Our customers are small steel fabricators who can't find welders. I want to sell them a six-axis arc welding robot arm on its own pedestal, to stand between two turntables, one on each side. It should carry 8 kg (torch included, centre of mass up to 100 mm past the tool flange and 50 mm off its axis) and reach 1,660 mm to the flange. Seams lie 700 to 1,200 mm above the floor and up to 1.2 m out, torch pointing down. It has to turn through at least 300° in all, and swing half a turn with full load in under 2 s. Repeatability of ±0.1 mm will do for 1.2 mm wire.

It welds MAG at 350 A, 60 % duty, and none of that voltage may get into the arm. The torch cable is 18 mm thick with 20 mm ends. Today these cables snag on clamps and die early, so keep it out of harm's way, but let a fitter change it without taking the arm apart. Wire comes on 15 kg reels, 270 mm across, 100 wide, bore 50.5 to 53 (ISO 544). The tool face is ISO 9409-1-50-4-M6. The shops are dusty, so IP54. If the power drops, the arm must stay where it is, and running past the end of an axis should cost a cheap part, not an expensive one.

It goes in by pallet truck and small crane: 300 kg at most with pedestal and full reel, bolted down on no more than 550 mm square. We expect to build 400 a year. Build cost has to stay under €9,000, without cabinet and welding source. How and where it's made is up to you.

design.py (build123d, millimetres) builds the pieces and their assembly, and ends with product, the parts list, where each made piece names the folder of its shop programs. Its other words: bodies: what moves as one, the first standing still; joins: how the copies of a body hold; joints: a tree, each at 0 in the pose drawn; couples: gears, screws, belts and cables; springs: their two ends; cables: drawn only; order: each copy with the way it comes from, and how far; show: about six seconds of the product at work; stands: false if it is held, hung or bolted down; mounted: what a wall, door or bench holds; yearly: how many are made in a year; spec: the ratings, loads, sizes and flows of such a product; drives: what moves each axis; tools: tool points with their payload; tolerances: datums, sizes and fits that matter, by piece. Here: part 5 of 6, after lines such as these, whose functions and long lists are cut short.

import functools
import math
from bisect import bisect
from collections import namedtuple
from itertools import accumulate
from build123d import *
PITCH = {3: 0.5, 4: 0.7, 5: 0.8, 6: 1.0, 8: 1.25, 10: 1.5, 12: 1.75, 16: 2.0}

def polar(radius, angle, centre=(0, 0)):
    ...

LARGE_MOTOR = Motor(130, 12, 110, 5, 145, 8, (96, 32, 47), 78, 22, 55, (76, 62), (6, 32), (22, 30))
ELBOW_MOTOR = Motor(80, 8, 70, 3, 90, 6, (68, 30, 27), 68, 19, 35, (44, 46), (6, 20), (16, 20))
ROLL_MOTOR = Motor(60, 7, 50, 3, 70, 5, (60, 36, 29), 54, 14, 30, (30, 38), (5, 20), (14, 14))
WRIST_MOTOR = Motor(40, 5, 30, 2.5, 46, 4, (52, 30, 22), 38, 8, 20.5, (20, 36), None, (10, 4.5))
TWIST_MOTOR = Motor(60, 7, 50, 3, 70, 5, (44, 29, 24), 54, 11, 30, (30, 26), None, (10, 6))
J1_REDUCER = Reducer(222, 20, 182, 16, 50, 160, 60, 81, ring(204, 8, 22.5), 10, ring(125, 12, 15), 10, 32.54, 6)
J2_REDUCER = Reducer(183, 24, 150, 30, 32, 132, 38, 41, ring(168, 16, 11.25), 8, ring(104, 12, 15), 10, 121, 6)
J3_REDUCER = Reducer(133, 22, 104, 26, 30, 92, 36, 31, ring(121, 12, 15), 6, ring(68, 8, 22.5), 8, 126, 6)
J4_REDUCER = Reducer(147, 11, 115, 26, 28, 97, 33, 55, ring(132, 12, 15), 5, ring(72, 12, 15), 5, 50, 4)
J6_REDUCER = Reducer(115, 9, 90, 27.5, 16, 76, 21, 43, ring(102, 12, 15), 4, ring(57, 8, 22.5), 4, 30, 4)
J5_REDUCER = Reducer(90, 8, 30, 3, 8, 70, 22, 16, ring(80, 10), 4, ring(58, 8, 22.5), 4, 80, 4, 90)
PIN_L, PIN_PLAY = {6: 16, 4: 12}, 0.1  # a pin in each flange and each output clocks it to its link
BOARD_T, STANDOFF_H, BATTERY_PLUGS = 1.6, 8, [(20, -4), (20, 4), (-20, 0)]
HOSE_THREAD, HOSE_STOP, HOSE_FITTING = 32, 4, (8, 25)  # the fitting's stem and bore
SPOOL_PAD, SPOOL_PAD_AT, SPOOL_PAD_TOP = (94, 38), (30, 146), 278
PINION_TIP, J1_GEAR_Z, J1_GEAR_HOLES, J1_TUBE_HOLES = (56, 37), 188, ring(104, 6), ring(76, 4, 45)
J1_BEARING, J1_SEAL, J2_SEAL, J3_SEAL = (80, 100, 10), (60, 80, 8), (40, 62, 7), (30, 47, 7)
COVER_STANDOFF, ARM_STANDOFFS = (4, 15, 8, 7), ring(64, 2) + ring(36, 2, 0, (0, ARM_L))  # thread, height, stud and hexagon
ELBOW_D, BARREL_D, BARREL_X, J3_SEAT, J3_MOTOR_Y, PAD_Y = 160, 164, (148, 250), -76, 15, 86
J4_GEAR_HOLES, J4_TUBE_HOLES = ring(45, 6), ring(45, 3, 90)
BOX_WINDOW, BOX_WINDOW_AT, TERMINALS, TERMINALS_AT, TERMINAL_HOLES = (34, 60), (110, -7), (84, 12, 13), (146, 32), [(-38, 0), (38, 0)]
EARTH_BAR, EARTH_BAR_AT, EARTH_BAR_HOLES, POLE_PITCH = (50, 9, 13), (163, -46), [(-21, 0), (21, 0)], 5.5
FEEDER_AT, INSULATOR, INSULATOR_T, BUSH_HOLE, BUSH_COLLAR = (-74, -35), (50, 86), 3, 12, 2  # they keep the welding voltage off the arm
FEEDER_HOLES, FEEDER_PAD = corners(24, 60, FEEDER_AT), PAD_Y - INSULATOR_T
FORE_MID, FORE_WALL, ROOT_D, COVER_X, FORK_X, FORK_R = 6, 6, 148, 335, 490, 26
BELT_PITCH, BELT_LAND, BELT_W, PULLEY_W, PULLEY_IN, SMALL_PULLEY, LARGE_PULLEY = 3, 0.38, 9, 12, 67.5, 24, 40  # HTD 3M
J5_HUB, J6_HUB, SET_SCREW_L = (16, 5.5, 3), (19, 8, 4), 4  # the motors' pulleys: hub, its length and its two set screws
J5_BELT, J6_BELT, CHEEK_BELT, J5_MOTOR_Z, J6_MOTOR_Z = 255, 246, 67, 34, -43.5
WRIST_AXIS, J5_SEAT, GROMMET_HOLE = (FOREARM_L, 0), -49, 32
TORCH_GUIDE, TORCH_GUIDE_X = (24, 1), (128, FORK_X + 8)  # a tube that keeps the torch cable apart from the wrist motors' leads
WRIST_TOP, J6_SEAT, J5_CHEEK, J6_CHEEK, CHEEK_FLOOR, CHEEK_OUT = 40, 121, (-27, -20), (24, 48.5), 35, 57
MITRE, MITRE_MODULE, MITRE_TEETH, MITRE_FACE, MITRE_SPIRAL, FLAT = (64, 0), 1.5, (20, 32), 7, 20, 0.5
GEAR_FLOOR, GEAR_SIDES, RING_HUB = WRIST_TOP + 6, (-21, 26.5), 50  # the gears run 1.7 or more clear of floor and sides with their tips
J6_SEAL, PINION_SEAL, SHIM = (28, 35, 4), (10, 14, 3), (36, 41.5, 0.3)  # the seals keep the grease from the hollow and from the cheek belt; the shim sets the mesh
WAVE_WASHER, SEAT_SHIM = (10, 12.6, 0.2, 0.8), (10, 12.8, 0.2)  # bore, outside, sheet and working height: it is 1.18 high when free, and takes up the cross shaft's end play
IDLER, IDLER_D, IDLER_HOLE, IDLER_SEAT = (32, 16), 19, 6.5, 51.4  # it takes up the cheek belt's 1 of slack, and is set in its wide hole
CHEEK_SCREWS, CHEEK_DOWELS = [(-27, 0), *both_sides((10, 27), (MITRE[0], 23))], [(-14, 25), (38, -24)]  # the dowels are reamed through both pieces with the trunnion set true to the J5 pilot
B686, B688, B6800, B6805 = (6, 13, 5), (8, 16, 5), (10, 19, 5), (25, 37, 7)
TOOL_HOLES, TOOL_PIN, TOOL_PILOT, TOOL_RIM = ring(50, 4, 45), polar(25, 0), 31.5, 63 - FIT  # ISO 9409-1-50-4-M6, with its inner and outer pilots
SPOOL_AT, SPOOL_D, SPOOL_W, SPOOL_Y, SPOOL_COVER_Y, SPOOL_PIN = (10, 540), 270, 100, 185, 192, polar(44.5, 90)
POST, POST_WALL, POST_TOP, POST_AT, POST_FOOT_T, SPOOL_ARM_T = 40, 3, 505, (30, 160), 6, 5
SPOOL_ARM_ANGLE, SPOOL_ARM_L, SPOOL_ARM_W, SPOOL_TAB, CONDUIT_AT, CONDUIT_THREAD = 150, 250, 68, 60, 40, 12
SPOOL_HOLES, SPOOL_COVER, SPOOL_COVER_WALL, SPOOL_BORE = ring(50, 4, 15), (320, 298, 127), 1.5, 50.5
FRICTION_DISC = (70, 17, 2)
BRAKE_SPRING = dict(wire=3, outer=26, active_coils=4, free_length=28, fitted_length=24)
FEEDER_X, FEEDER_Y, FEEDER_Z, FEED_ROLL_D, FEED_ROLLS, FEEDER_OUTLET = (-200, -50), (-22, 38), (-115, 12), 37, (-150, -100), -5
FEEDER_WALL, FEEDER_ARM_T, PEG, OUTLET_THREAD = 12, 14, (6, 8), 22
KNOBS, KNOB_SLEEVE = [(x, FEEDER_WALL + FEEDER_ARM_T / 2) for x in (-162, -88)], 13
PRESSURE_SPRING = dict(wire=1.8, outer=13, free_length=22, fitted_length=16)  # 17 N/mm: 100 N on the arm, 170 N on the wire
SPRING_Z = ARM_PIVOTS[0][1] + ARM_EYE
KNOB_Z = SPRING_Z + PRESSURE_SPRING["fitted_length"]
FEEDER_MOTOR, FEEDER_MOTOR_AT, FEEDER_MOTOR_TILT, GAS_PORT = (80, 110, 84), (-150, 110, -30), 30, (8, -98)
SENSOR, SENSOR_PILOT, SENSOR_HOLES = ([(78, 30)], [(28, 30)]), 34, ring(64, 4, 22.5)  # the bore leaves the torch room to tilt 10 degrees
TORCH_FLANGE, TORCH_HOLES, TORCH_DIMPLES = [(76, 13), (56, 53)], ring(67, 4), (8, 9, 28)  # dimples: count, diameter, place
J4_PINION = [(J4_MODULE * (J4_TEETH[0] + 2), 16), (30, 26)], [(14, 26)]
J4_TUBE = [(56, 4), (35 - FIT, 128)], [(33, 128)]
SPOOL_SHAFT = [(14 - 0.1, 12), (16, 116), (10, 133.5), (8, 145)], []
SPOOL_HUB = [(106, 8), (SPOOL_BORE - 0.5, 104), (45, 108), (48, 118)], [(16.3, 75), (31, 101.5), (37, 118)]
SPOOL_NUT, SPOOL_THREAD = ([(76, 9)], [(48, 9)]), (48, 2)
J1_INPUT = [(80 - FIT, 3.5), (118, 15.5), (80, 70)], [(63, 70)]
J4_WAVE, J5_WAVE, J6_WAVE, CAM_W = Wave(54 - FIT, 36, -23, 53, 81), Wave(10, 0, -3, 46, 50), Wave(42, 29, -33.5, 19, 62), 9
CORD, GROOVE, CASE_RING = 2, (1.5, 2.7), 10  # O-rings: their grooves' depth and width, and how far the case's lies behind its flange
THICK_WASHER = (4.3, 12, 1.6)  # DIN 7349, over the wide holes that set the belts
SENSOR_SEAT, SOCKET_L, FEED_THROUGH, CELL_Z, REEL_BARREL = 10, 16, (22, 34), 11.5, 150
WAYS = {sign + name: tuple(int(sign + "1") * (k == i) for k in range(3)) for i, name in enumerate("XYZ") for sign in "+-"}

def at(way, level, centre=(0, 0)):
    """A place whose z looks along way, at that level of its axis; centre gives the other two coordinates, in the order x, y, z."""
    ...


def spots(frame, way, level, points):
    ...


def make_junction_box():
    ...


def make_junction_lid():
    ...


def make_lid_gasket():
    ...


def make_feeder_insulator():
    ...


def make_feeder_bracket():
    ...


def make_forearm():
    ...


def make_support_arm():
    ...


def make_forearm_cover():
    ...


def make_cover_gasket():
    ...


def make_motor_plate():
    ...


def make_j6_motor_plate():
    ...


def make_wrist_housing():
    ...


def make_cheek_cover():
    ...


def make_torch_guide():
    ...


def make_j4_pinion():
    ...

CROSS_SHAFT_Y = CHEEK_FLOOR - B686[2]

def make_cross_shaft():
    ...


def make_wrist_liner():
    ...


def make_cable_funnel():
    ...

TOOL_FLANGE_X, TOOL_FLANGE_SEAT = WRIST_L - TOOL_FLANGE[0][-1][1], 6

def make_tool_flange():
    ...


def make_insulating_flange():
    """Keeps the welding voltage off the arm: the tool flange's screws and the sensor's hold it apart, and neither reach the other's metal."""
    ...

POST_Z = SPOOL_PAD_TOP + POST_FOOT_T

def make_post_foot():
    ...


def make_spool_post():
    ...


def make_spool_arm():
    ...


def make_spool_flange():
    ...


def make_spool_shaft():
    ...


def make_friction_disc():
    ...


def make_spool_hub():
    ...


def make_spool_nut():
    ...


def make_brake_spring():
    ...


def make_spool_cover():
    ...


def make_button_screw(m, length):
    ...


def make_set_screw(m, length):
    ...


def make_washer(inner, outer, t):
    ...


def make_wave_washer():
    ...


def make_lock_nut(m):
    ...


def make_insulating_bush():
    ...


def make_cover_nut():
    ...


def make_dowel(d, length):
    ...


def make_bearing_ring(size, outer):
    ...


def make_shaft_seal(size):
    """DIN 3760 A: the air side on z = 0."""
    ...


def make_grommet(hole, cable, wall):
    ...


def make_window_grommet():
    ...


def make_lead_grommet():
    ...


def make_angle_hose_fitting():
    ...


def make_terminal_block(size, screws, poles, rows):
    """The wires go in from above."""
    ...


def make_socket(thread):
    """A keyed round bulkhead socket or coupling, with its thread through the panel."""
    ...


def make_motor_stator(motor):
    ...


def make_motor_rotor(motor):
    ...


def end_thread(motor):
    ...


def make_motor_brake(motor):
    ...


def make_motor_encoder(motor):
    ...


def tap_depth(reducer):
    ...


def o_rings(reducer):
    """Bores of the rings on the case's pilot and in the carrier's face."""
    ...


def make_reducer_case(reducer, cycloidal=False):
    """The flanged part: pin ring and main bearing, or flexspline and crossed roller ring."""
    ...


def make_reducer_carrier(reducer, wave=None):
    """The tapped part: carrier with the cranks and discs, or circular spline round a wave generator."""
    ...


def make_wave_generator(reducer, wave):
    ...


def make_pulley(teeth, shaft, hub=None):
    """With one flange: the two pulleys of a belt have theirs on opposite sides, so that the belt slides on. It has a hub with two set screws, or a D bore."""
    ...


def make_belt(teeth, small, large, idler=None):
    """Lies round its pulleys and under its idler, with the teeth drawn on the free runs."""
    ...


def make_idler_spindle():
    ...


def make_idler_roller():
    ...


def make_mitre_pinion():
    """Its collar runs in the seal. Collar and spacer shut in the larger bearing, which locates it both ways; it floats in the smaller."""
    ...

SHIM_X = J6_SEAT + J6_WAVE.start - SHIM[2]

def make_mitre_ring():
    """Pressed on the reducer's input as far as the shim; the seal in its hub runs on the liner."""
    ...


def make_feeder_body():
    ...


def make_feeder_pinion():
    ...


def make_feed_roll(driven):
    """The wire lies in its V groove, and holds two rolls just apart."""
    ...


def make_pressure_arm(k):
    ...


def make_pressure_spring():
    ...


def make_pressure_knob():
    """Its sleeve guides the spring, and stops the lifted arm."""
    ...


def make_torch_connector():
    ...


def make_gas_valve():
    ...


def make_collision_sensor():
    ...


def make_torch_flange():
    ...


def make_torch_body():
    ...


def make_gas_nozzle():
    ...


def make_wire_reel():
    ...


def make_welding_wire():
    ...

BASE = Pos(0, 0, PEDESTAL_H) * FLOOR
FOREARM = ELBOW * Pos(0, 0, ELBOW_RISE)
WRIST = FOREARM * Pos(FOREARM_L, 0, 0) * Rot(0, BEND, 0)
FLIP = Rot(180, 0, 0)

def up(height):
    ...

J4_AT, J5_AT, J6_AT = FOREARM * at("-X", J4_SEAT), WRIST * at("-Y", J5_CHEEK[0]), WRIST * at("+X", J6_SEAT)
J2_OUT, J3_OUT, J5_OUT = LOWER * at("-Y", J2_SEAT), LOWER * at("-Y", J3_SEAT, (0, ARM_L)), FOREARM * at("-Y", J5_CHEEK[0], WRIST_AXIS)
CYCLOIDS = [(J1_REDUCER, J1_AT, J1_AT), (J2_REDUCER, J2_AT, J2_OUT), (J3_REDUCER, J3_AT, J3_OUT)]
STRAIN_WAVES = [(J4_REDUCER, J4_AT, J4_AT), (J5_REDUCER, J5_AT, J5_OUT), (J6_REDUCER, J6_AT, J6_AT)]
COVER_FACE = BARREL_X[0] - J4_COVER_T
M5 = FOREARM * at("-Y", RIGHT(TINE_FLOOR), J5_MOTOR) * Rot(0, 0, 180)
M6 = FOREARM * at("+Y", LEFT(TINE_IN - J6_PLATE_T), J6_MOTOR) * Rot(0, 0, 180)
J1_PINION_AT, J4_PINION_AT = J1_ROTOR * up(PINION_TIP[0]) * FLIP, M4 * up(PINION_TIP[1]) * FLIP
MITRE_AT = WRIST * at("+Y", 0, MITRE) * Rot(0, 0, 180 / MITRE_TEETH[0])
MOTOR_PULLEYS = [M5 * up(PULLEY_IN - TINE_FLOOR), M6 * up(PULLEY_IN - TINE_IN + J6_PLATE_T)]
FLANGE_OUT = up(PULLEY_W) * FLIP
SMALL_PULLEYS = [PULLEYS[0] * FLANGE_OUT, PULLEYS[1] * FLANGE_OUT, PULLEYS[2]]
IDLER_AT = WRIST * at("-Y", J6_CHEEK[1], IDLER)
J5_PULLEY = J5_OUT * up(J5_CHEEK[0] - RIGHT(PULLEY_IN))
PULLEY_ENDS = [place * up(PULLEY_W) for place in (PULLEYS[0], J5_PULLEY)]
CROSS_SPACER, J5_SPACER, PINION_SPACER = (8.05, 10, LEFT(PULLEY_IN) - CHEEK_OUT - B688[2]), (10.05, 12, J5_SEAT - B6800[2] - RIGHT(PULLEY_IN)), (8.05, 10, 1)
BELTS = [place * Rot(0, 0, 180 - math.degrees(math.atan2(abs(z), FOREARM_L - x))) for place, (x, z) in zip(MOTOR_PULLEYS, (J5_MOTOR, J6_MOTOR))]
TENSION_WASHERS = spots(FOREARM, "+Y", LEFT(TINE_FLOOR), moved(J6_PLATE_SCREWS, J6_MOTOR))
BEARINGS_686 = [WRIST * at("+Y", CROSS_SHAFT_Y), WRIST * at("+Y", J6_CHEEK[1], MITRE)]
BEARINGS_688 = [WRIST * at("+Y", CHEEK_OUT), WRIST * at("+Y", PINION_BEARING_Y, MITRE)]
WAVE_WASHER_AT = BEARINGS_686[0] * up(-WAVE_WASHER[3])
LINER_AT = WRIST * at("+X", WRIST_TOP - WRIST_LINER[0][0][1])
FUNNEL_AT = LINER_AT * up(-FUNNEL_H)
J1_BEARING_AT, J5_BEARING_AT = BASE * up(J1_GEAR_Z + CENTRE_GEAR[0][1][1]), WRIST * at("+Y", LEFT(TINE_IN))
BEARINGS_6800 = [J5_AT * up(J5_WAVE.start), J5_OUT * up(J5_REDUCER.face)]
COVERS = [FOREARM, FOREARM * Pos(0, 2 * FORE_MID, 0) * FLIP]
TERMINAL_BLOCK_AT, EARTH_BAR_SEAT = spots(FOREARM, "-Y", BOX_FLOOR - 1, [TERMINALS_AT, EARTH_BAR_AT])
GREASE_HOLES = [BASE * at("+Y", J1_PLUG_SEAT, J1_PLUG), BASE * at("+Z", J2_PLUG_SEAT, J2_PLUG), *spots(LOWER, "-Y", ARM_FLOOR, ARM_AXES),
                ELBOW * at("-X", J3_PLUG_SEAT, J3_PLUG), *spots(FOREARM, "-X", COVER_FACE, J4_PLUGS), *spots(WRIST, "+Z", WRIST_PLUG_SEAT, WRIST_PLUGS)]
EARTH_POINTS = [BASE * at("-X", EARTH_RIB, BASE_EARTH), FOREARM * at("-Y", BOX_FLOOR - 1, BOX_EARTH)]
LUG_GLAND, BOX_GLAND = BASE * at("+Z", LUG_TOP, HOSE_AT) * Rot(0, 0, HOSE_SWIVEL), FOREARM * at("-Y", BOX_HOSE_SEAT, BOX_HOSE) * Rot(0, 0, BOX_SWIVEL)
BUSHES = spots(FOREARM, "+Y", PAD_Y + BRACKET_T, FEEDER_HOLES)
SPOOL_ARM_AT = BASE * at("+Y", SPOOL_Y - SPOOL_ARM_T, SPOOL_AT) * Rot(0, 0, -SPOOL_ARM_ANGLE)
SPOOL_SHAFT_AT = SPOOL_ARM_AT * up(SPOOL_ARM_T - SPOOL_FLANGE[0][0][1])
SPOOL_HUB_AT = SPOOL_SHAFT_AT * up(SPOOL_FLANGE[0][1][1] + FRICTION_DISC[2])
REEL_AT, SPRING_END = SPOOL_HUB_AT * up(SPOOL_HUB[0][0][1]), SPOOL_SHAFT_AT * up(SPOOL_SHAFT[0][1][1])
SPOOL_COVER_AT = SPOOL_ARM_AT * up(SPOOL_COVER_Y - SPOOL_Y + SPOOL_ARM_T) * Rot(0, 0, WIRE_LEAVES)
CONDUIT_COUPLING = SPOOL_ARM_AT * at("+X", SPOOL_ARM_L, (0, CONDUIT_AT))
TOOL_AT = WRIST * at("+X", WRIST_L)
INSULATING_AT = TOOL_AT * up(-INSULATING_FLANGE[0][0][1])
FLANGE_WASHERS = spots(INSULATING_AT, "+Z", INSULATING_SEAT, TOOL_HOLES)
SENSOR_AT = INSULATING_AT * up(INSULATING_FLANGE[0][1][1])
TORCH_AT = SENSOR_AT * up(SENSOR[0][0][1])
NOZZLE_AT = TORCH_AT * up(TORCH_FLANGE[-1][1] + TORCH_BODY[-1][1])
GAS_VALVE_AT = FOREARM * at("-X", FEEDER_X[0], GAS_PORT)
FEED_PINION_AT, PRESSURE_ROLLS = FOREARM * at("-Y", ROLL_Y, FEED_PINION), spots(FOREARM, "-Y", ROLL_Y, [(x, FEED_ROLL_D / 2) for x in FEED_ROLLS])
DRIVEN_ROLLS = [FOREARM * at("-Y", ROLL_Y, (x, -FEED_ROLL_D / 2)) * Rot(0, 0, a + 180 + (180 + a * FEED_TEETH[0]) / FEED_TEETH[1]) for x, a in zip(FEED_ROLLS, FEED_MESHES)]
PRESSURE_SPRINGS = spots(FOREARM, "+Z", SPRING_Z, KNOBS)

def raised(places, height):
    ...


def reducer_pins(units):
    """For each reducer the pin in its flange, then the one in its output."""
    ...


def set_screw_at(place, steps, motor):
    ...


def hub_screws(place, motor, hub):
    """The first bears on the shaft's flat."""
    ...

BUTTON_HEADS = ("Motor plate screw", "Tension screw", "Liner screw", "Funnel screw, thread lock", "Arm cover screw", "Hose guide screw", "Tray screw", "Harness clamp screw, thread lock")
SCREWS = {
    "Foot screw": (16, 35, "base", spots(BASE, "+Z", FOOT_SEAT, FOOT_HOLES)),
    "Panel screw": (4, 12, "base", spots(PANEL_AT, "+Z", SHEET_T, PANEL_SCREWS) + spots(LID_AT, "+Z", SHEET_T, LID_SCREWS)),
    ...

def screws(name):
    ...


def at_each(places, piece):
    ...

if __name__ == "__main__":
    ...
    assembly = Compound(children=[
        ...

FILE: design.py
        J4_PINION_AT * make_j4_pinion(),  # J4 pinion-1
        set_screw_at(J4_PINION_AT, J4_PINION, ROLL_MOTOR) * make_set_screw(5, 6),  # J4 set screw, thread lock-1
        FOREARM * make_junction_box(),  # Junction box-1
        FOREARM * make_lid_gasket(),  # Lid gasket-1
        FOREARM * make_junction_lid(),  # Junction lid-1
        FOREARM * Pos(0, -PAD_Y, 0) * make_window_grommet(),  # Window grommet-1
        TERMINAL_BLOCK_AT * make_terminal_block(TERMINALS, TERMINAL_HOLES, 12, (-3, 3)),  # Terminal block-1
        EARTH_BAR_SEAT * make_terminal_block(EARTH_BAR, EARTH_BAR_HOLES, 6, (0,)),  # Earth bar-1
        *at_each([LUG_GLAND, BOX_GLAND], make_angle_hose_fitting()),  # Angle hose fitting
        FOREARM * make_feeder_bracket(),  # Feeder bracket-1
        FOREARM * at("+Y", FEEDER_PAD, FEEDER_AT) * make_feeder_insulator(),  # Feeder insulator-1
        *at_each(BUSHES, make_insulating_bush()),  # Insulating bush
        FOREARM * make_feeder_body(),  # Feeder body-1
        FEED_PINION_AT * make_feeder_pinion(),  # Feeder pinion-1
        *at_each(DRIVEN_ROLLS, make_feed_roll(True)),  # Feed roll
        *at_each(PRESSURE_ROLLS, make_feed_roll(False)),  # Pressure roll
        FOREARM * make_pressure_arm(0),  # Rear pressure arm-1
        FOREARM * make_pressure_arm(1),  # Front pressure arm-1
        *at_each(PRESSURE_SPRINGS, make_pressure_spring()),  # Pressure spring
        *at_each(spots(FOREARM, "+Z", KNOB_Z, KNOBS), make_pressure_knob()),  # Pressure knob
        FOREARM * make_torch_connector(),  # Torch connector-1
        GAS_VALVE_AT * make_gas_valve(),  # Gas valve-1
        FOREARM * make_forearm(),  # Forearm-1
        FOREARM * make_support_arm(),  # Support arm-1
        *at_each(COVERS, make_cover_gasket()),  # Cover gasket
        *at_each(COVERS, make_forearm_cover()),  # Forearm cover
        FOREARM * at("+X", FORK_X) * make_grommet(GROMMET_HOLE, TORCH_GUIDE[0], FORE_WALL),  # Torch cable grommet-1
        FOREARM * at("+X", COVER_FACE - J4_TUBE[0][0][1]) * make_lead_grommet(),  # Lead grommet-1
        FOREARM * at("+X", TORCH_GUIDE_X[0]) * make_torch_guide(),  # Torch guide-1
        M5 * make_motor_plate(),  # Motor plate-1
        M5 * make_motor_stator(WRIST_MOTOR),  # Wrist motor stator-1
        M5 * make_motor_rotor(WRIST_MOTOR),  # Wrist motor rotor-1
        M5 * make_motor_brake(WRIST_MOTOR),  # Wrist motor brake-1
        M5 * make_motor_encoder(WRIST_MOTOR),  # Wrist motor encoder-1
        M6 * make_j6_motor_plate(),  # J6 motor plate-1
        M6 * make_motor_stator(TWIST_MOTOR),  # J6 motor stator-1
        M6 * make_motor_rotor(TWIST_MOTOR),  # J6 motor rotor-1
        M6 * make_motor_brake(TWIST_MOTOR),  # J6 motor brake-1
        M6 * make_motor_encoder(TWIST_MOTOR),  # J6 motor encoder-1
        MOTOR_PULLEYS[0] * make_pulley(SMALL_PULLEY, WRIST_MOTOR.shaft, J5_HUB),  # J5 motor pulley-1
        MOTOR_PULLEYS[1] * make_pulley(SMALL_PULLEY, TWIST_MOTOR.shaft, J6_HUB),  # J6 motor pulley-1
        *at_each(hub_screws(MOTOR_PULLEYS[0], WRIST_MOTOR, J5_HUB), make_set_screw(J5_HUB[2], SET_SCREW_L)),  # J5 set screw, thread lock
        *at_each(hub_screws(MOTOR_PULLEYS[1], TWIST_MOTOR, J6_HUB), make_set_screw(J6_HUB[2], SET_SCREW_L)),  # J6 set screw, thread lock
        *at_each(SMALL_PULLEYS, make_pulley(SMALL_PULLEY, B688[0])),  # Small pulley
        J5_PULLEY * FLANGE_OUT * make_pulley(LARGE_PULLEY, J5_WAVE.shaft),  # Large pulley-1
        BEARINGS_688[0] * up(B688[2]) * make_washer(*CROSS_SPACER),  # Cross shaft spacer-1
        BEARINGS_6800[1] * up(B6800[2]) * make_washer(*J5_SPACER),  # J5 spacer-1
        *at_each(PULLEY_ENDS, make_washer(4.3, 12, 1)),  # Pulley washer
        *at_each(TENSION_WASHERS, make_washer(*THICK_WASHER)),  # Tension washer
        *at_each(raised(PULLEY_ENDS, 1), make_button_screw(4, 10)),  # Pulley screw, thread lock
        BELTS[0] * make_belt(J5_BELT, SMALL_PULLEY, LARGE_PULLEY),  # J5 belt-1
        BELTS[1] * make_belt(J6_BELT, SMALL_PULLEY, SMALL_PULLEY),  # J6 belt-1
        SMALL_PULLEYS[1] * make_belt(CHEEK_BELT, SMALL_PULLEY, SMALL_PULLEY, IDLER),  # Cheek belt-1
        IDLER_AT * make_idler_spindle(),  # Idler spindle-1
        IDLER_AT * make_idler_roller(),  # Idler roller-1
        WRIST * at("+Y", IDLER_SEAT, IDLER) * make_washer(*THICK_WASHER),  # Idler washer-1
        J5_AT * make_reducer_case(J5_REDUCER),  # J5 reducer flexspline-1
        J5_OUT * make_reducer_carrier(J5_REDUCER, J5_WAVE),  # J5 reducer circular spline-1
        J5_OUT * make_wave_generator(J5_REDUCER, J5_WAVE),  # J5 reducer wave generator-1
        *at_each(BEARINGS_6800, make_bearing_ring(B6800, True)),  # Input bearing outer ring
        *at_each(BEARINGS_6800, make_bearing_ring(B6800, False)),  # Input bearing inner ring
        WRIST * make_wrist_housing(),  # Wrist housing-1
        WRIST * make_cheek_cover(),  # Cheek cover-1
        *at_each(spots(WRIST, "+Y", J6_CHEEK[1] - 6, CHEEK_DOWELS), make_dowel(4, 12)),  # Cheek dowel
        J5_BEARING_AT * make_bearing_ring(B6805, True),  # Wrist bearing outer ring-1
        J5_BEARING_AT * make_bearing_ring(B6805, False),  # Wrist bearing inner ring-1
        *at_each(BEARINGS_686, make_bearing_ring(B686, True)),  # Small bearing outer ring
        *at_each(BEARINGS_686, make_bearing_ring(B686, False)),  # Small bearing inner ring
        *at_each(BEARINGS_688, make_bearing_ring(B688, True)),  # Shaft bearing outer ring
        *at_each(BEARINGS_688, make_bearing_ring(B688, False)),  # Shaft bearing inner ring
        WRIST * at("+Y", CROSS_SHAFT_Y) * make_cross_shaft(),  # Cross shaft-1
        MITRE_AT * make_mitre_pinion(),  # Mitre pinion-1
        WRIST * at("+X", MITRE[0]) * make_mitre_ring(),  # Mitre ring gear-1
        WRIST * at("+X", SHIM_X) * make_washer(*SHIM),  # Mitre shim-1
        WRIST * at("-X", SHIM_X - 0.5) * make_shaft_seal(J6_SEAL),  # J6 seal-1
        WRIST * at("-Y", GEAR_SIDES[1] + PINION_SEAL[2], MITRE) * make_shaft_seal(PINION_SEAL),  # Pinion seal-1
        BEARINGS_688[1] * up(B688[2]) * make_washer(*PINION_SPACER),  # Pinion spacer-1
        WAVE_WASHER_AT * make_wave_washer(),  # Wave washer-1
        WAVE_WASHER_AT * up(-SEAT_SHIM[2]) * make_washer(*SEAT_SHIM),  # Seat shim-1
        LINER_AT * make_wrist_liner(),  # Wrist liner-1
        FUNNEL_AT * make_cable_funnel(),  # Cable funnel-1
        J6_AT * make_reducer_case(J6_REDUCER),  # J6 reducer flexspline-1
        J6_AT * make_reducer_carrier(J6_REDUCER, J6_WAVE),  # J6 reducer circular spline-1
        J6_AT * make_wave_generator(J6_REDUCER, J6_WAVE),  # J6 reducer wave generator-1
        *at_each(reducer_pins(CYCLOIDS), make_dowel(6, PIN_L[6])),  # Reducer pin
        *at_each(reducer_pins(STRAIN_WAVES), make_dowel(4, PIN_L[4])),  # Small reducer pin
        WRIST * at("+X", TOOL_FLANGE_X) * make_tool_flange(),  # Tool flange-1

        TOOL_AT * Pos(*TOOL_PIN, -6) * make_dowel(6, 12),  # Tool pin-1
        INSULATING_AT * make_insulating_flange(),  # Insulating flange-1
        *at_each(FLANGE_WASHERS, make_washer(6.4, 12, 1.6)),  # Flange washer
        SENSOR_AT * make_collision_sensor(),  # Collision sensor-1
        TORCH_AT * make_torch_flange(),  # Torch flange-1
        TORCH_AT * up(TORCH_FLANGE[-1][1]) * make_torch_body(),  # Torch body-1
        NOZZLE_AT * make_gas_nozzle(),  # Gas nozzle-1
        BASE * up(SPOOL_PAD_TOP) * make_post_foot(),  # Post foot-1
        BASE * Pos(*POST_AT, POST_Z) * make_spool_post(),  # Spool post-1
        SPOOL_ARM_AT * make_spool_arm(),  # Spool arm-1
        CONDUIT_COUPLING * make_socket(CONDUIT_THREAD),  # Conduit coupling-1
        SPOOL_SHAFT_AT * make_spool_flange(),  # Spool flange-1
        SPOOL_SHAFT_AT * make_spool_shaft(),  # Spool shaft-1
        SPOOL_HUB_AT * up(-FRICTION_DISC[2]) * make_friction_disc(),  # Friction disc-1
        SPOOL_HUB_AT * make_spool_hub(),  # Spool hub-1
        SPOOL_HUB_AT * Pos(*SPOOL_PIN) * FLIP * make_lock_nut(6),  # Drive pin nut-1
        SPOOL_HUB_AT * up(SPOOL_HUB[1][0][1]) * make_washer(17, 30, 3),  # Thrust washer-1
        SPRING_END * up(-BRAKE_SPRING["fitted_length"]) * make_brake_spring(),  # Brake spring-1
        SPRING_END * make_washer(11, 34, 3),  # Spring washer-1
        SPRING_END * up(3) * make_lock_nut(10),  # Lock nut-1
        REEL_AT * make_wire_reel(),  # Wire reel-1
        REEL_AT * make_welding_wire(),  # Welding wire-1
        REEL_AT * up(SPOOL_W) * make_spool_nut(),  # Spool nut-1
        SPOOL_SHAFT_AT * up(SPOOL_SHAFT[0][2][1]) * make_washer(9, 28, 3),  # Cover washer-1
        SPOOL_COVER_AT * make_spool_cover(),  # Spool cover-1
        SPOOL_COVER_AT * up(SPOOL_COVER[2]) * make_cover_nut(),  # Cover nut-1
        *screws("Foot screw"),  # Foot screw
        *screws("Panel screw"),  # Panel screw
        *screws("Base earth screw"),  # Base earth screw
        *screws("J1 carrier screw"),  # J1 carrier screw
        *screws("J1 tube screw"),  # J1 tube screw
        *screws("Tray screw"),  # Tray screw
        *screws("Harness clamp screw, thread lock"),  # Harness clamp screw, thread lock
        *screws("J1 case screw"),  # J1 case screw
        *screws("Centre gear screw, thread lock"),  # Centre gear screw, thread lock
        *screws("Harness plate screw"),  # Harness plate screw
        *screws("Pinch screw, thread lock"),  # Pinch screw, thread lock
        *screws("J1 motor screw"),  # J1 motor screw
        *screws("Hood screw"),  # Hood screw
        *screws("Blanking screw"),  # Blanking screw
        *screws("Lug saddle screw"),  # Lug saddle screw
        *screws("J2 case screw"),  # J2 case screw
        *screws("J2 motor screw"),  # J2 motor screw
        *screws("J2 draw bolt, thread lock"),  # J2 draw bolt, thread lock
        *screws("Post screw, thread lock"),  # Post screw, thread lock
        *screws("Spool flange screw, thread lock"),  # Spool flange screw, thread lock
        *screws("Drive pin"),  # Drive pin
        *screws("J2 carrier screw"),  # J2 carrier screw
        *screws("J3 carrier screw"),  # J3 carrier screw
        *screws("Arm cover screw"),  # Arm cover screw
        *screws("Hose guide screw"),  # Hose guide screw
        *screws("Arm saddle screw"),  # Arm saddle screw
        *screws("J3 case screw"),  # J3 case screw
        *screws("J3 motor screw"),  # J3 motor screw
        *screws("J3 draw bolt, thread lock"),  # J3 draw bolt, thread lock
        *screws("J4 spline screw"),  # J4 spline screw
        *screws("J4 gear screw, thread lock"),  # J4 gear screw, thread lock
        *screws("Gear cover screw"),  # Gear cover screw
        *screws("J4 tube screw"),  # J4 tube screw
        *screws("J4 motor screw"),  # J4 motor screw
        *screws("Junction box screw"),  # Junction box screw
        *screws("Terminal screw"),  # Terminal screw
        *screws("Box earth screw"),  # Box earth screw
        *screws("Junction lid screw"),  # Junction lid screw
        *screws("Box saddle screw"),  # Box saddle screw
        *screws("Bracket screw, thread lock"),  # Bracket screw, thread lock
        *screws("Feeder screw, thread lock"),  # Feeder screw, thread lock
        *screws("J4 flange screw"),  # J4 flange screw
        *screws("J5 spline screw"),  # J5 spline screw
        *screws("Support screw"),  # Support screw
        *screws("Wrist motor screw"),  # Wrist motor screw
        *screws("Motor plate screw"),  # Motor plate screw
        *screws("J6 motor screw"),  # J6 motor screw
        *screws("Tension screw"),  # Tension screw
        *screws("Forearm cover screw"),  # Forearm cover screw
        *screws("J5 flange screw"),  # J5 flange screw
        *screws("Cheek screw"),  # Cheek screw
        *screws("Idler screw, thread lock"),  # Idler screw, thread lock
        *screws("Liner screw"),  # Liner screw
        *screws("Funnel screw, thread lock"),  # Funnel screw, thread lock
        *screws("J6 flange screw"),  # J6 flange screw
        *screws("Tool flange screw, thread lock"),  # Tool flange screw, thread lock
        *screws("Insulating flange screw"),  # Insulating flange screw
        *screws("Sensor screw"),  # Sensor screw
        *screws("Torch screw"),  # Torch screw
    ])

# ---------------------------------------------------------------- the product

WHITE, BLACK, BEIGE = "#eeeeea paint", "#17171b paint", "#d9d0b8 paint"
STEEL, WELDING_STEEL, GEAR_STEEL = "mild steel S235", "structural steel S355", "case-hardening steel 16MnCr5"
ALUMINIUM = "aluminium A356"  # the foundry ages it to T6 before it is machined
MADE = {
    "Floor plate": (STEEL, "#2b2a2d paint"), "Column": (STEEL, BLACK), "Top plate": (STEEL, BLACK),
    "Base": ("cast iron", WHITE), "Connector plate": (STEEL, WHITE), "Battery lid": (STEEL, WHITE), "Battery board": ("FR4", "green plastic"),
    "J1 tube": ("steel C45", "steel"), "Turret": ("ductile iron", WHITE), "Centre gear": (GEAR_STEEL, "ground steel"), "J1 pinion": (GEAR_STEEL, "ground steel"),
    "Harness plate": ("aluminium 6061-T6", "aluminium"), "Motor hood": (ALUMINIUM, WHITE), "Lower arm": (ALUMINIUM, WHITE), "Cable saddle": ("aluminium 6061-T6", "aluminium"),
    "Elbow housing": (ALUMINIUM, WHITE), "Gear cover": ("aluminium 6061-T6", WHITE), "J4 gear": (GEAR_STEEL, "ground steel"), "J4 pinion": (GEAR_STEEL, "ground steel"),
    "J4 tube": ("aluminium 6061-T6", "aluminium"), "Junction box": (ALUMINIUM, WHITE), "Junction lid": (ALUMINIUM, WHITE), "Junction board": ("FR4", "green plastic"),
    "Feeder bracket": (STEEL, WHITE), "Forearm": (ALUMINIUM, WHITE), "Support arm": (ALUMINIUM, WHITE), "Forearm cover": (ALUMINIUM, WHITE), "Motor plate": (STEEL, "zinc steel"),
    "Wrist housing": (ALUMINIUM, BLACK), "Cheek cover": ("aluminium 6061-T6", "black anodised aluminium"), "Cross shaft": ("alloy steel 42CrMo4", "steel"), "Wrist liner": ("steel C45", "ground steel"),
    "Tool flange": ("steel C45", "nickel"), "Post foot": (STEEL, BEIGE), "Spool post": (STEEL, BEIGE), "Spool arm": (STEEL, BEIGE), "Spool flange": (WELDING_STEEL, "zinc steel"),
    "Spool shaft": (WELDING_STEEL, "zinc steel"), "Friction disc": ("felt", "grey felt"), "Spool hub": ("acetal (POM)", "black plastic"), "Spool nut": ("acetal (POM)", "black plastic"), "Brake spring": ("spring steel", "steel"),
    "Spool cover": ("PETG", "clear"), "Feeder insulator": ("phenolic laminate", "#5a3a22 plastic"), "Lid gasket": ("rubber NBR", "black rubber"), "Cover gasket": ("rubber NBR", "black rubber"),
    "Insulating flange": ("phenolic laminate", "black plastic"), "Panel gasket": ("rubber NBR", "black rubber"), "Battery gasket": ("rubber NBR", "black rubber"),
    "Shoulder cover": (STEEL, WHITE), "Elbow cover": (STEEL, WHITE), "Torch guide": ("acetal (POM)", "black plastic"),
    "Stop pin": (WELDING_STEEL, "steel"), "Harness tray": (STEEL, "zinc steel"), "Harness clamp": ("aluminium 6061-T6", "aluminium"), "J6 motor plate": (STEEL, "zinc steel"),
    "Cable funnel": ("acetal (POM)", "black plastic"),
}


def thread(male, d, start, end, pitch=None):
    return {"male": male, "d": d, "pitch": pitch or PITCH[d], "from": list(start), "to": list(end)}


def tapped(m, points, start, end):
    return [thread(False, m, (*p, start), (*p, end)) for p in points]


def bought(name, material, finish, grams, *threads, **more):
    return {"bought": name, "material": material, "finish": finish, "grams": grams, **({"threads": list(threads)} if threads else {}), **more}


def servo(name, motor, watts, torque, fastest, grams, kind=""):
    sold = f"{kind}AC servo motor {watts} W {torque} N m 3000 rpm ({fastest} at most) 200 V, flange {motor.side}, with shaft seal, 24 V brake {torque * 1.5:.2g} N m and 17 bit absolute encoder"
    m, depth = end_thread(motor)
    return {
        f"{name} stator": bought(sold, "steel", BLACK, round(0.55 * grams)),
        f"{name} rotor": bought(sold, "steel", "steel", round(0.23 * grams), *tapped(m, [(0, 0)], motor.shaft_l, motor.shaft_l - depth)),
        f"{name} brake": bought(sold, "steel", BLACK, round(0.18 * grams)),
        f"{name} encoder": bought(sold, "aluminium", BLACK, round(0.04 * grams)),
        **({f"{name} tie bolt": bought(sold, "steel", "zinc steel", 4)} if motor is LARGE_MOTOR else {}),
    }


def reducer_unit(joint, reducer, sold, parts, grams, finish, *input_threads):
    return {
        f"{joint} reducer {parts[0]}": bought(sold, "steel", finish, grams[0]),
        f"{joint} reducer {parts[1]}": bought(sold, "steel", finish, grams[1], *tapped(reducer.thread, reducer.taps, reducer.face, reducer.face - tap_depth(reducer))),
        f"{joint} reducer {parts[2]}": bought(sold, "steel", "steel", grams[2], *input_threads),
    }


def socket(name, size, material, finish, grams):
    return bought(name, material, finish, grams, thread(True, size, (0, 0, 0), (0, 0, -SOCKET_L), 1.5))


def panel_nut(size, grams):
    return bought(f"thin panel nut M{size}x1.5, hexagon {size + 5}, 4 thick", "brass", "nickel", grams, thread(False, size, (0, 0, 0), (0, 0, 4), 1.5))


def seal(size, grams):
    return bought("rotary shaft seal {} x {} x {}, type A, nbr".format(*size), "rubber", "black rubber", grams)


def key(motor, grams):
    return bought("round-ended shaft key {0} x {0} x {1} to DIN 6885 A".format(*motor.key), "steel C45", "bright steel", grams)


def belt(teeth):
    return bought(f"timing belt HTD 3M, {BELT_W} wide, endless, {teeth * BELT_PITCH} long, {teeth} teeth", "rubber", "black rubber", round(teeth * 0.06), flexible=True)


def hub_pulley(motor, hub, grams):
    (d, length, m), r = hub, motor.shaft / 2
    return bought(f"timing pulley HTD 3M, {SMALL_PULLEY} teeth, 9 mm belt, one flange, bore {motor.shaft}, hub tapped for two M{m}", "aluminium 6061", "aluminium", grams,
                  *[thread(False, m, (*polar(r, a), -length / 2), (*polar(d / 2, a), -length / 2)) for a in (0, 90)])


def spacer(size, grams):
    return bought("ground bearing spacer {:.0f} x {:g} x {:g}".format(*size), "steel C45", "ground steel", grams)


def bearing(name, entry):
    return {f"{name} outer ring": entry, f"{name} inner ring": entry}


CYCLOID, STRAIN_WAVE = ("case", "carrier", "input"), ("flexspline", "circular spline", "wave generator")
FEEDER, TORCH, REEL = "four-roll wire feeder with worm gear motor 24 V 80 W and encoder, 20 m/min", "air-cooled MAG robot torch 350 A", "15 kg reel of welding wire ER70S-6 1.2 mm"
PULLEY_SCREW, IDLER_UNIT = "Pulley screw, thread lock", "plain belt idler 19 x 11 on two sealed ball bearings, spindle tapped M4"
BOUGHT = {
    **servo("Large motor", LARGE_MOTOR, 1800, 6, 5000, 9000), **servo("J3 motor", ELBOW_MOTOR, 750, 2.39, 5000, 3200),
    **servo("J4 motor", ROLL_MOTOR, 200, 0.64, 6500, 1500), **servo("Wrist motor", WRIST_MOTOR, 100, 0.32, 6500, 700),
    **servo("J6 motor", TWIST_MOTOR, 200, 0.64, 6500, 1150, "short "),
    **reducer_unit("J1", J1_REDUCER, "cycloidal reducer, hollow, size 50, 32.54 to 1, 490 N m, with main bearings", CYCLOID, (4900, 8100, 1600), "steel",
                   *tapped(5, J1_GEAR_HOLES, J1_INPUT[0][0][1], J1_INPUT[0][0][1] + 11)),
    **reducer_unit("J2", J2_REDUCER, "cycloidal reducer size 60, 121 to 1, 600 N m, with main bearings", CYCLOID, (3100, 5200, 600), WHITE),
    **reducer_unit("J3", J3_REDUCER, "cycloidal reducer size 25, 126 to 1, 245 N m, with main bearings", CYCLOID, (1400, 2050, 350), WHITE),
    **reducer_unit("J4", J4_REDUCER, "strain wave reducer, hollow unit 32, 50 to 1, 76 N m, bore 36, with crossed roller bearing", STRAIN_WAVE, (1500, 850, 750), "steel",
                   *tapped(4, J4_GEAR_HOLES, J4_WAVE.end, J4_WAVE.end - 10)),
    **reducer_unit("J5", J5_REDUCER, "strain wave reducer, flat unit 20, 80 to 1, 34 N m, with crossed roller bearing", STRAIN_WAVE, (270, 380, 130), "black steel",
                   *tapped(4, [(0, 0)], J5_WAVE.end, J5_WAVE.end - 10)),
    **reducer_unit("J6", J6_REDUCER, "strain wave reducer, hollow unit 25, 30 to 1, 27 N m, bore 29, with crossed roller bearing", STRAIN_WAVE, (1250, 600, 200), "black steel"),
    **{f"J{k} {name} O-ring": {"bought": f"ORING {inner:g}x{CORD}"} for k, (reducer, _, _) in enumerate(CYCLOIDS, 1) for name, inner in zip(("case", "face"), o_rings(reducer))},
    "J1 tube O-ring": {"bought": f"ORING {J1_SEAL[0] - 2 * GROOVE[0]:g}x{CORD}"}, "J1 motor O-ring": {"bought": f"ORING {LARGE_MOTOR.pilot}x{CORD}"},
    **bearing("Gear bearing", bought("thin section bearing 80 x 100 x 10, radial, 13 kN", "bearing steel", "ground steel", 76)),
    **bearing("Wrist bearing", {"bought": "BEARING 6805"}), **bearing("Small bearing", {"bought": "BEARING 686"}), **bearing("Shaft bearing", {"bought": "BEARING 688"}),
    **bearing("Input bearing", {"bought": "BEARING 6800"}),
    **{name: {"bought": f"ISO{7380 if name in BUTTON_HEADS else 4762} M{m}x{length}"} for name, (m, length, _, _) in SCREWS.items()},
    **{name: {"bought": size} for name, size in {
        "Earth washer": "ISO7089 M12", "Earth bolt": "ISO4017 M12x16", "Foot dowel": "ISO2338 12x24", "Dowel": "ISO2338 6x16", "Cheek dowel": "ISO2338 4x12", "Tool pin": "ISO2338 6x12",
        "Reducer pin": "ISO2338 6x16", "Small reducer pin": "ISO2338 4x12",
        "Board screw": "ISO7380 M3x6", PULLEY_SCREW: "ISO7380 M4x10", "J1 set screw, thread lock": "ISO4026 M6x6", "J4 set screw, thread lock": "ISO4026 M5x6",
        "J5 set screw, thread lock": "ISO4026 M3x4", "J6 set screw, thread lock": "ISO4026 M4x4",
        "J2 washer": "ISO7089 M10", "Flange washer": "ISO7089 M6", "Washer": "ISO7089 M8", "Thrust washer": "ISO7089 M16", "Lock nut": "ISO7040 M10", "Drive pin nut": "ISO7040 M6"}.items()},
    "J1 seal": seal(J1_SEAL, 40), "J2 seal": seal(J2_SEAL, 27), "J3 seal": seal(J3_SEAL, 16), "J6 seal": seal(J6_SEAL, 3), "Pinion seal": seal(PINION_SEAL, 0.4),
    "J4 V-ring": bought("V-ring VA-35, nbr", "rubber", "black rubber", 3),
    "Large motor key": key(LARGE_MOTOR, 9), "J3 motor key": key(ELBOW_MOTOR, 5), "J4 motor key": key(ROLL_MOTOR, 4),
    "Power socket": socket("keyed round panel socket M48, sealed, 500 V, 7 pins 40 A and 24 pins 13 A", 48, "aluminium", "nickel", 160),
    "Signal socket": socket("keyed round panel socket M30, sealed, 32 pins, 60 V 5 A", 30, "aluminium", "nickel", 70),
    "Welding socket": socket("insulated welding current panel socket M22, 400 A", 22, "brass", "black plastic", 90),
    "Gas inlet": socket("bulkhead push-in fitting M12 for 6 mm hose", 12, "brass", "nickel", 25),
    "Grease inlet": socket("bulkhead grease nipple M12 for 6 mm hose", 12, "steel", "zinc steel", 25),
    "Grease fitting": bought("straight round grease line fitting M6 for 6 mm hose", "brass", "nickel", 6, thread(True, 6, (0, 0, 0), (0, 0, -6))),
    "Conduit coupling": socket("insulating bulkhead quick coupling M12 for wire conduit", CONDUIT_THREAD, "PA6-GF30", "black plastic", 6),
    "Power panel nut": panel_nut(48, 21), "Large panel nut": panel_nut(30, 12), "Middle panel nut": panel_nut(22, 8), "Small panel nut": panel_nut(12, 4),
    "Welding feed-through": bought("insulated welding current feed-through M20x1.5, 400 A", "brass", "black plastic", 120, thread(True, 20, (0, 0, 0), (0, 0, -FEED_THROUGH[0]), 1.5)),
    "Standoff": bought("male-female hexagon standoff M3 x 8 + 4, 5.5 across flats, brass", "brass", "brass", 1.7, thread(True, 3, (0, 0, 0), (0, 0, -4)), *tapped(3, [(0, 0)], STANDOFF_H, 2)),
    "Earth tag": bought("crimp ring terminal M4, blue, 1.5-2.5 mm2", "copper", "tin", 0.8),
    "Toothed washer": bought("toothed lock washer DIN 6798 A for M4, 8 across, zinc steel", "spring steel", "zinc steel", 0.2),
    "Insulating bush": bought("insulating sleeve for M8, 11.6 x 5.5, with collar 18 x 2", "PA6-GF30", "black plastic", 1),
    "Cell holder": bought("battery holder 1 x AA, leads", "PP", "black plastic", 5),
    "Encoder cell": bought("primary cell ER14505 (AA) 3.6 V 2.4 Ah", "steel", "#6a3fa0 plastic", 18),
    "Buffer": bought("polyurethane stop sleeve 20 x 28 x 25, 90 Shore A", "TPU", "#e4dfcb plastic", 9),
    "Sealing ring": bought("flat sealing ring DIN 7603 10 x 13.5 x 1, copper, for M10", "copper", "copper", 0.5),
    "Draw bolt ring": bought("flat sealing ring DIN 7603 6 x 10 x 1, copper, for M6", "copper", "copper", 0.4),
    "Grease plug": bought("screw plug DIN908 M10x1, steel, hexagon socket 5", STEEL, "zinc steel", 7.3, thread(True, 10, (0, 0, -1.5), (0, 0, -8), 1)),
    "Angle hose fitting": bought("45 degree swivel gland M32x1.5 for corrugated conduit 32, with seal", "PA6", "black plastic", 26, thread(True, HOSE_THREAD, (0, 0, 0), (0, 0, -HOSE_FITTING[0]), 1.5)),
    "Hose guide": bought("sliding holder for corrugated conduit 32, for one M5", "PA6", "black plastic", 6),
    "Cover standoff": bought("male-female hexagon standoff M4 x 15 + 8, 7 across flats, brass", "brass", "brass", 5.41, thread(True, 4, (0, 0, -1.05), (0, 0, -COVER_STANDOFF[2])), *tapped(4, [(0, 0)], COVER_STANDOFF[1], 7)),
    "Window grommet": bought("push-in rubber grommet for a 34 x 60 mm slot, split, for 12 leads", "rubber", "black rubber", 22),
    "Harness grommet": bought("split rubber insert for a 52 mm cable clamp, for 8 leads", "rubber", "black rubber", 27),
    "Terminal block": bought("top-entry terminal block, 12 poles, 400 V 16 A", "PA6", "#d8d8d0 plastic", 28),
    "Earth bar": bought("top-entry earth terminal bar, 6 ways, 4 mm2", "brass", "brass", 34),
    "Torch cable grommet": bought("push-in rubber grommet for a 32 mm hole, bore 24", "rubber", "black rubber", 6),
    "Lead grommet": bought("push-in rubber grommet for a 33 mm hole, split, for a 24 mm tube and 4 leads", "rubber", "black rubber", 8),
    "Small pulley": bought(f"timing pulley HTD 3M, {SMALL_PULLEY} teeth, 9 mm belt, one flange, no hub, D bore 8", "aluminium 6061", "aluminium", 11),
    "Large pulley": bought(f"timing pulley HTD 3M, {LARGE_PULLEY} teeth, 9 mm belt, one flange, no hub, D bore 10", "aluminium 6061", "aluminium", 33),
    "J5 motor pulley": hub_pulley(WRIST_MOTOR, J5_HUB, 13), "J6 motor pulley": hub_pulley(TWIST_MOTOR, J6_HUB, 13),
    "Cross shaft spacer": spacer(CROSS_SPACER, 2.5), "J5 spacer": spacer(J5_SPACER, 2), "Pinion spacer": spacer(PINION_SPACER, 0.2),
    "Pulley washer": bought("large washer ISO7093 M4, 12 x 1, zinc steel", STEEL, "zinc steel", 0.8),
    "Wave washer": bought("wave spring washer for bearing 624, 12.6 x 10 x 0.2, 15 N", "spring steel", "bright steel", 0.072, flexible=True),
    "Seat shim": bought("shim ring {} x {} x {}".format(*SEAT_SHIM), "spring steel", "steel", 0.08),
    "Spring washer": bought("extra large washer ISO7094 M10, 34 x 3, zinc steel", STEEL, "zinc steel", 19),
    "Cover washer": bought("extra large washer ISO7094 M8, 28 x 3, zinc steel", STEEL, "zinc steel", 13),
    "J5 belt": belt(J5_BELT), "J6 belt": belt(J6_BELT), "Cheek belt": belt(CHEEK_BELT),
    "Idler spindle": bought(IDLER_UNIT, "steel", "steel", 5, *tapped(4, [(0, 0)], 0, 9)), "Idler roller": bought(IDLER_UNIT, "steel", "steel", 16),
    **dict.fromkeys(("Idler washer", "Tension washer"), bought("thick washer DIN 7349 for M4, 12 x 1.6, zinc steel", STEEL, "zinc steel", 1.2)),
    "Mitre pinion": bought("hardened and lapped spiral bevel pinion on its ground shaft, module 1.5, 20 teeth, left hand", "steel", "black steel", 40),
    "Mitre ring gear": bought("hardened and lapped spiral bevel gear, module 1.5, 32 teeth, right hand, bore 42", "steel", "black steel", 105),
    "Mitre shim": bought("shim ring 36 x 41.5 x 0.3, from a set of 0.1 to 0.5", "spring steel", "steel", 0.8),
    "Feeder body": bought(FEEDER, "aluminium", "#cfd0d6 paint", 3600, *[thread(False, 8, (x, FEEDER_PAD, z), (x, FEEDER_PAD - 16, z)) for x, z in FEEDER_HOLES],
                          thread(False, OUTLET_THREAD, (FEEDER_X[1], 0, 0), (FEEDER_X[1] - PEG[1] - 2, 0, 0), 1.5), *[thread(True, 6, (*p, KNOB_Z + 14), (*p, SPRING_Z)) for p in KNOBS],
                          thread(False, 10, (FEEDER_X[0], *GAS_PORT), (FEEDER_X[0] + 10, *GAS_PORT), 1)),
    "Feeder pinion": bought(FEEDER, "steel", "black steel", 14), "Feed roll": bought(FEEDER, "steel", "steel", 150), "Pressure roll": bought(FEEDER, "steel", "steel", 110),
    "Rear pressure arm": bought(FEEDER, "aluminium", BLACK, 60), "Front pressure arm": bought(FEEDER, "aluminium", BLACK, 40),
    "Pressure spring": bought("compression spring, wire {wire}, outer {outer}, free length {free_length}, 17 N/mm".format(**PRESSURE_SPRING), "spring steel", "steel", 4.5),
    "Pressure knob": bought("pressure knob M6 for the feeder", "PA6", "#a3242c plastic", 6, *tapped(6, [(0, 0)], -KNOB_SLEEVE, 18)),
    "Torch connector": bought("torch cable connector 400 A with clamp, for the feeder", "aluminium", BLACK, 200, thread(True, OUTLET_THREAD, (FEEDER_X[1], 0, 0), (FEEDER_X[1] - PEG[1], 0, 0), 1.5)),
    "Gas valve": bought("in-line gas solenoid valve 24 V 5 W, M10x1", "brass", "black plastic", 140, thread(True, 10, (0, 0, 0), (0, 0, -8), 1)),
    "Collision sensor": bought("hollow torch collision sensor with 24 V switch, bore 28, trips at 1 degree, yields 10", "aluminium", BLACK, 480, *tapped(4, TORCH_HOLES, SENSOR[0][0][1], SENSOR[0][0][1] - 10)),
    "Torch flange": bought(TORCH, "aluminium", "chrome", 450), "Torch body": bought(TORCH, "brass", "black plastic", 600), "Gas nozzle": bought(TORCH, "copper", "nickel", 90),
    "Wire reel": bought(REEL, "PS", "#2a2224 plastic", 700, prop=True), "Welding wire": bought(REEL, "steel", "copper", 15000, prop=True),
    "Cover nut": bought("flat knurled nut M8, 30 x 6", "steel", "zinc steel", 30, *tapped(8, [(0, 0)], 0, 6)),
}
PIECES = {name: {"folder": name.lower().replace(" ", "_"), "material": material, "finish": finish} for name, (material, finish) in MADE.items()} | BOUGHT
PIECES["J1 motor screw"]["finish"] = PIECES["J2 motor screw"]["finish"] = "zinc steel"
PIECES["Spool hub"]["threads"] = [thread(True, SPOOL_THREAD[0], (0, 0, SPOOL_HUB[0][2][1]), (0, 0, SPOOL_HUB[0][3][1]), SPOOL_THREAD[1])]
PIECES["Spool shaft"]["threads"] = [thread(True, d, (0, 0, start + 2), (0, 0, end)) for (_, start), (d, end) in zip(SPOOL_SHAFT[0][1:], SPOOL_SHAFT[0][2:])]
PIECES["Spool nut"]["threads"] = [thread(False, SPOOL_THREAD[0], (0, 0, 0), (0, 0, SPOOL_NUT[0][0][1]), SPOOL_THREAD[1])]


def copies(*names):
    """A plain name is its first copy, or all of a set of screws; (name, first, last) is a run of copies."""
    runs = [name if isinstance(name, tuple) else (name, 1, len(SCREWS[name][3]) if name in SCREWS else 1) for name in names]
    return [f"{run[0]}-{k}" for run in runs for k in range(run[1], run[-1] + 1)]


def motor_case(name, k=1):
    return [(f"{name} {part}", k) for part in ("stator", "brake", "encoder")] + [(f"{name} tie bolt", 4 * k - 3, 4 * k)] * (f"{name} tie bolt" in PIECES)


FEEDER_ENDS = ((1, "rear"), (2, "front"))
BODIES = {
    "base": ["Floor plate", "Base"],
    "turret": ["Turret", "J1 reducer case", "J1 case O-ring", "Gear bearing outer ring", "J1 seal", "J1 motor O-ring", *motor_case("Large motor"), *motor_case("Large motor", 2),
               "Harness plate", "Harness grommet", "Motor hood", "Welding feed-through", "J2 reducer case", "J2 case O-ring", "J2 seal", "Buffer", "Cable saddle",
               ("Sealing ring", 1, 2), ("Grease plug", 1, 2), "Stop pin", "Angle hose fitting", "Post foot", "Spool post", "Spool arm", "Conduit coupling",
               ("Small panel nut", 2), "Spool flange", "Spool shaft", "Friction disc", "Thrust washer", "Brake spring", "Spring washer", "Lock nut", "Cover washer", "Spool cover", "Cover nut",
               "Reducer pin", ("Reducer pin", 3)],
    "centre gear": ["Centre gear", "J1 reducer input", "Gear bearing inner ring"],
    "J1 rotor": ["Large motor rotor", "Large motor key", "J1 pinion", "J1 set screw, thread lock"],
    "J2 rotor": [("Large motor rotor", 2), ("Large motor key", 2), "J2 reducer input", "Draw bolt ring"],
    "spool": ["Spool hub", "Drive pin nut", "Wire reel", "Welding wire", "Spool nut"],
    "lower arm": ["Lower arm", "J2 reducer carrier", "J2 face O-ring", "J3 reducer carrier", "J3 face O-ring", ("Buffer", 2, 3), ("Cable saddle", 2, 3),
                  ("Sealing ring", 3, 4), ("Grease plug", 3, 4), ("Stop pin", 2, 3), "Shoulder cover", "Elbow cover", ("Cover standoff", 1, 4), "Hose guide",
                  ("J2 washer", 1, 12), ("Washer", 1, 8), ("Reducer pin", 4), ("Reducer pin", 6)],
    "elbow": ["Elbow housing", "J3 reducer case", "J3 case O-ring", "J3 seal", *motor_case("J3 motor"), "J4 reducer circular spline", "Gear cover", ("Dowel", 1, 2), "J4 tube", "J4 V-ring", *motor_case("J4 motor"),
              "Lead grommet", "Torch guide",
              ("Sealing ring", 5, 7), ("Grease plug", 5, 7), "Junction box", "Lid gasket", "Junction lid", "Window grommet", "Terminal block", "Earth bar", "Junction board", ("Standoff", 5, 8), ("Board screw", 5, 8),
              ("Toothed washer", 2), ("Earth tag", 2), ("Angle hose fitting", 2), ("Cable saddle", 4), "Feeder insulator", ("Insulating bush", 1, 4), ("Washer", 9, 12),
              "Feeder bracket", "Feeder body", ("Pressure spring", 1, 2), ("Pressure knob", 1, 2), "Torch connector", "Gas valve", ("Reducer pin", 5), ("Small reducer pin", 2)],
    "feeder pinion": ["Feeder pinion"],
    **{f"{end} {part}": [copy] for k, end in FEEDER_ENDS for part, copy in (("feed roll", ("Feed roll", k)), ("arm", f"{end.title()} pressure arm"), ("pressure roll", ("Pressure roll", k)))},
    "J3 rotor": ["J3 motor rotor", "J3 motor key", "J3 reducer input", ("Draw bolt ring", 2)],
    "J4 gear": ["J4 gear", "J4 reducer wave generator"],
    "J4 rotor": ["J4 motor rotor", "J4 motor key", "J4 pinion", "J4 set screw, thread lock"],
    "forearm": ["Forearm", "J4 reducer flexspline", "Support arm", ("Dowel", 3, 4), ("Cover gasket", 1, 2), ("Forearm cover", 1, 2), "Torch cable grommet", "Motor plate", *motor_case("Wrist motor"),
                "J6 motor plate", *motor_case("J6 motor"), ("Tension washer", 1, 4), "J5 belt", "J6 belt", "J5 reducer circular spline", "Wrist bearing outer ring", ("Input bearing outer ring", 2), "Small reducer pin", ("Small reducer pin", 4)],
    "J5 rotor": ["Wrist motor rotor", "J5 motor pulley", ("J5 set screw, thread lock", 1, 2)],
    "J6 rotor": ["J6 motor rotor", "J6 motor pulley", ("J6 set screw, thread lock", 1, 2)],
    "J5 input": ["J5 reducer wave generator", "J5 spacer", "Large pulley", ("Pulley washer", 2), (PULLEY_SCREW, 2), ("Input bearing inner ring", 1, 2)],
    "wrist": ["Wrist housing", "J5 reducer flexspline", "Cheek cover", ("Cheek dowel", 1, 2), "Wrist bearing inner ring", ("Small bearing outer ring", 1, 2), ("Shaft bearing outer ring", 1, 2),
              "Cheek belt", "Wrist liner", "J6 reducer flexspline", "Input bearing outer ring", "Idler spindle", "Idler washer", ("Sealing ring", 8, 9), ("Grease plug", 8, 9),
              ("Small reducer pin", 3), ("Small reducer pin", 5), "Pinion seal", "Wave washer", "Seat shim", "Cable funnel"],
    "idler": ["Idler roller"],
    "cross shaft": ["Cross shaft", ("Small pulley", 1, 2), "Cross shaft spacer", "Pulley washer", PULLEY_SCREW, "Small bearing inner ring", "Shaft bearing inner ring"],
    "mitre shaft": ["Mitre pinion", "Pinion spacer", ("Small pulley", 3), ("Small bearing inner ring", 2), ("Shaft bearing inner ring", 2)],
    "J6 input": ["J6 reducer wave generator", "Mitre ring gear", "Mitre shim", "J6 seal"],
    "flange": ["Tool flange", "J6 reducer circular spline", ("Small reducer pin", 6), "Tool pin", "Insulating flange", ("Flange washer", 1, 4), "Collision sensor", "Torch flange", "Torch body", "Gas nozzle"],
}


def point(place, *p):
    return [round(v, 3) for v in (place * Pos(*p or (0, 0, 0))).position]


def heading(place, way="+Z"):
    return [round(v, 5) for v in (Location((0, 0, 0), place.orientation) * Pos(*WAYS.get(way, way))).position]


def hinge(name, on_body, moves, place, way="+Z", limits=None, pose=0, **more):
    return {"name": name, "type": "hinge", "on": on_body, "moves": moves, "at": point(place), "axis": heading(place, way), **({"range": [a - pose for a in limits]} if limits else {}), **more}


def put(place, way, travel, *names):
    return {"put": [name for name in names if name[0] == "@"] or copies(*names), "from": heading(place, way), "travel": travel}


def steered(place, moves, name):
    return {"put": copies(name), "path": [[round(travel * v, 3) for v in heading(place, way)] for way, travel in moves]}


def fasten(name, *run):
    """A set of screws, or a run of them, along their own axis."""
    _, length, _, places = SCREWS[name]
    return put(places[run[0] - 1 if run else 0], "+Z", length + 10, (name, *run) if run else name)


def group(name, first, *steps):
    return {"group": name, "steps": [{"put": copies(*first)}, *steps]}


def motor_group(name, motor, place, k, *steps):
    return group(name, [*motor_case(motor, k), (f"{motor} rotor", k)], *([put(place, "+X", 20, (f"{motor} key", k))] if f"{motor} key" in PIECES else []), *steps)


def cycloid_group(joint, place, *steps):
    return group(f"{joint} reducer", [f"{joint} reducer {part}" for part in CYCLOID], put(place, "-Z", 120, f"{joint} case O-ring"), put(place, "+Z", 20, f"{joint} face O-ring"),
                 put(place, "-Z", 60, ("Reducer pin", 2 * int(joint[1]) - 1)), put(place, "+Z", 20, ("Reducer pin", 2 * int(joint[1]))), *steps)


def strain_wave_group(joint, place, *steps):
    return group(f"{joint} reducer", [f"{joint} reducer {part}" for part in STRAIN_WAVE], put(place, "-Z", 60, ("Small reducer pin", 2 * int(joint[1]) - 7)), *steps)


def rings(name, k=1):
    return (f"{name} outer ring", k), (f"{name} inner ring", k)


def grease(*run):
    return [put(GREASE_HOLES[run[0] - 1], "+Z", 20, (name, *run)) for name in ("Sealing ring", "Grease plug")]


def earth(k, screw):
    return *[put(EARTH_POINTS[k - 1], "+Z", 10, (name, k)) for name in ("Toothed washer", "Earth tag")], fasten(screw)
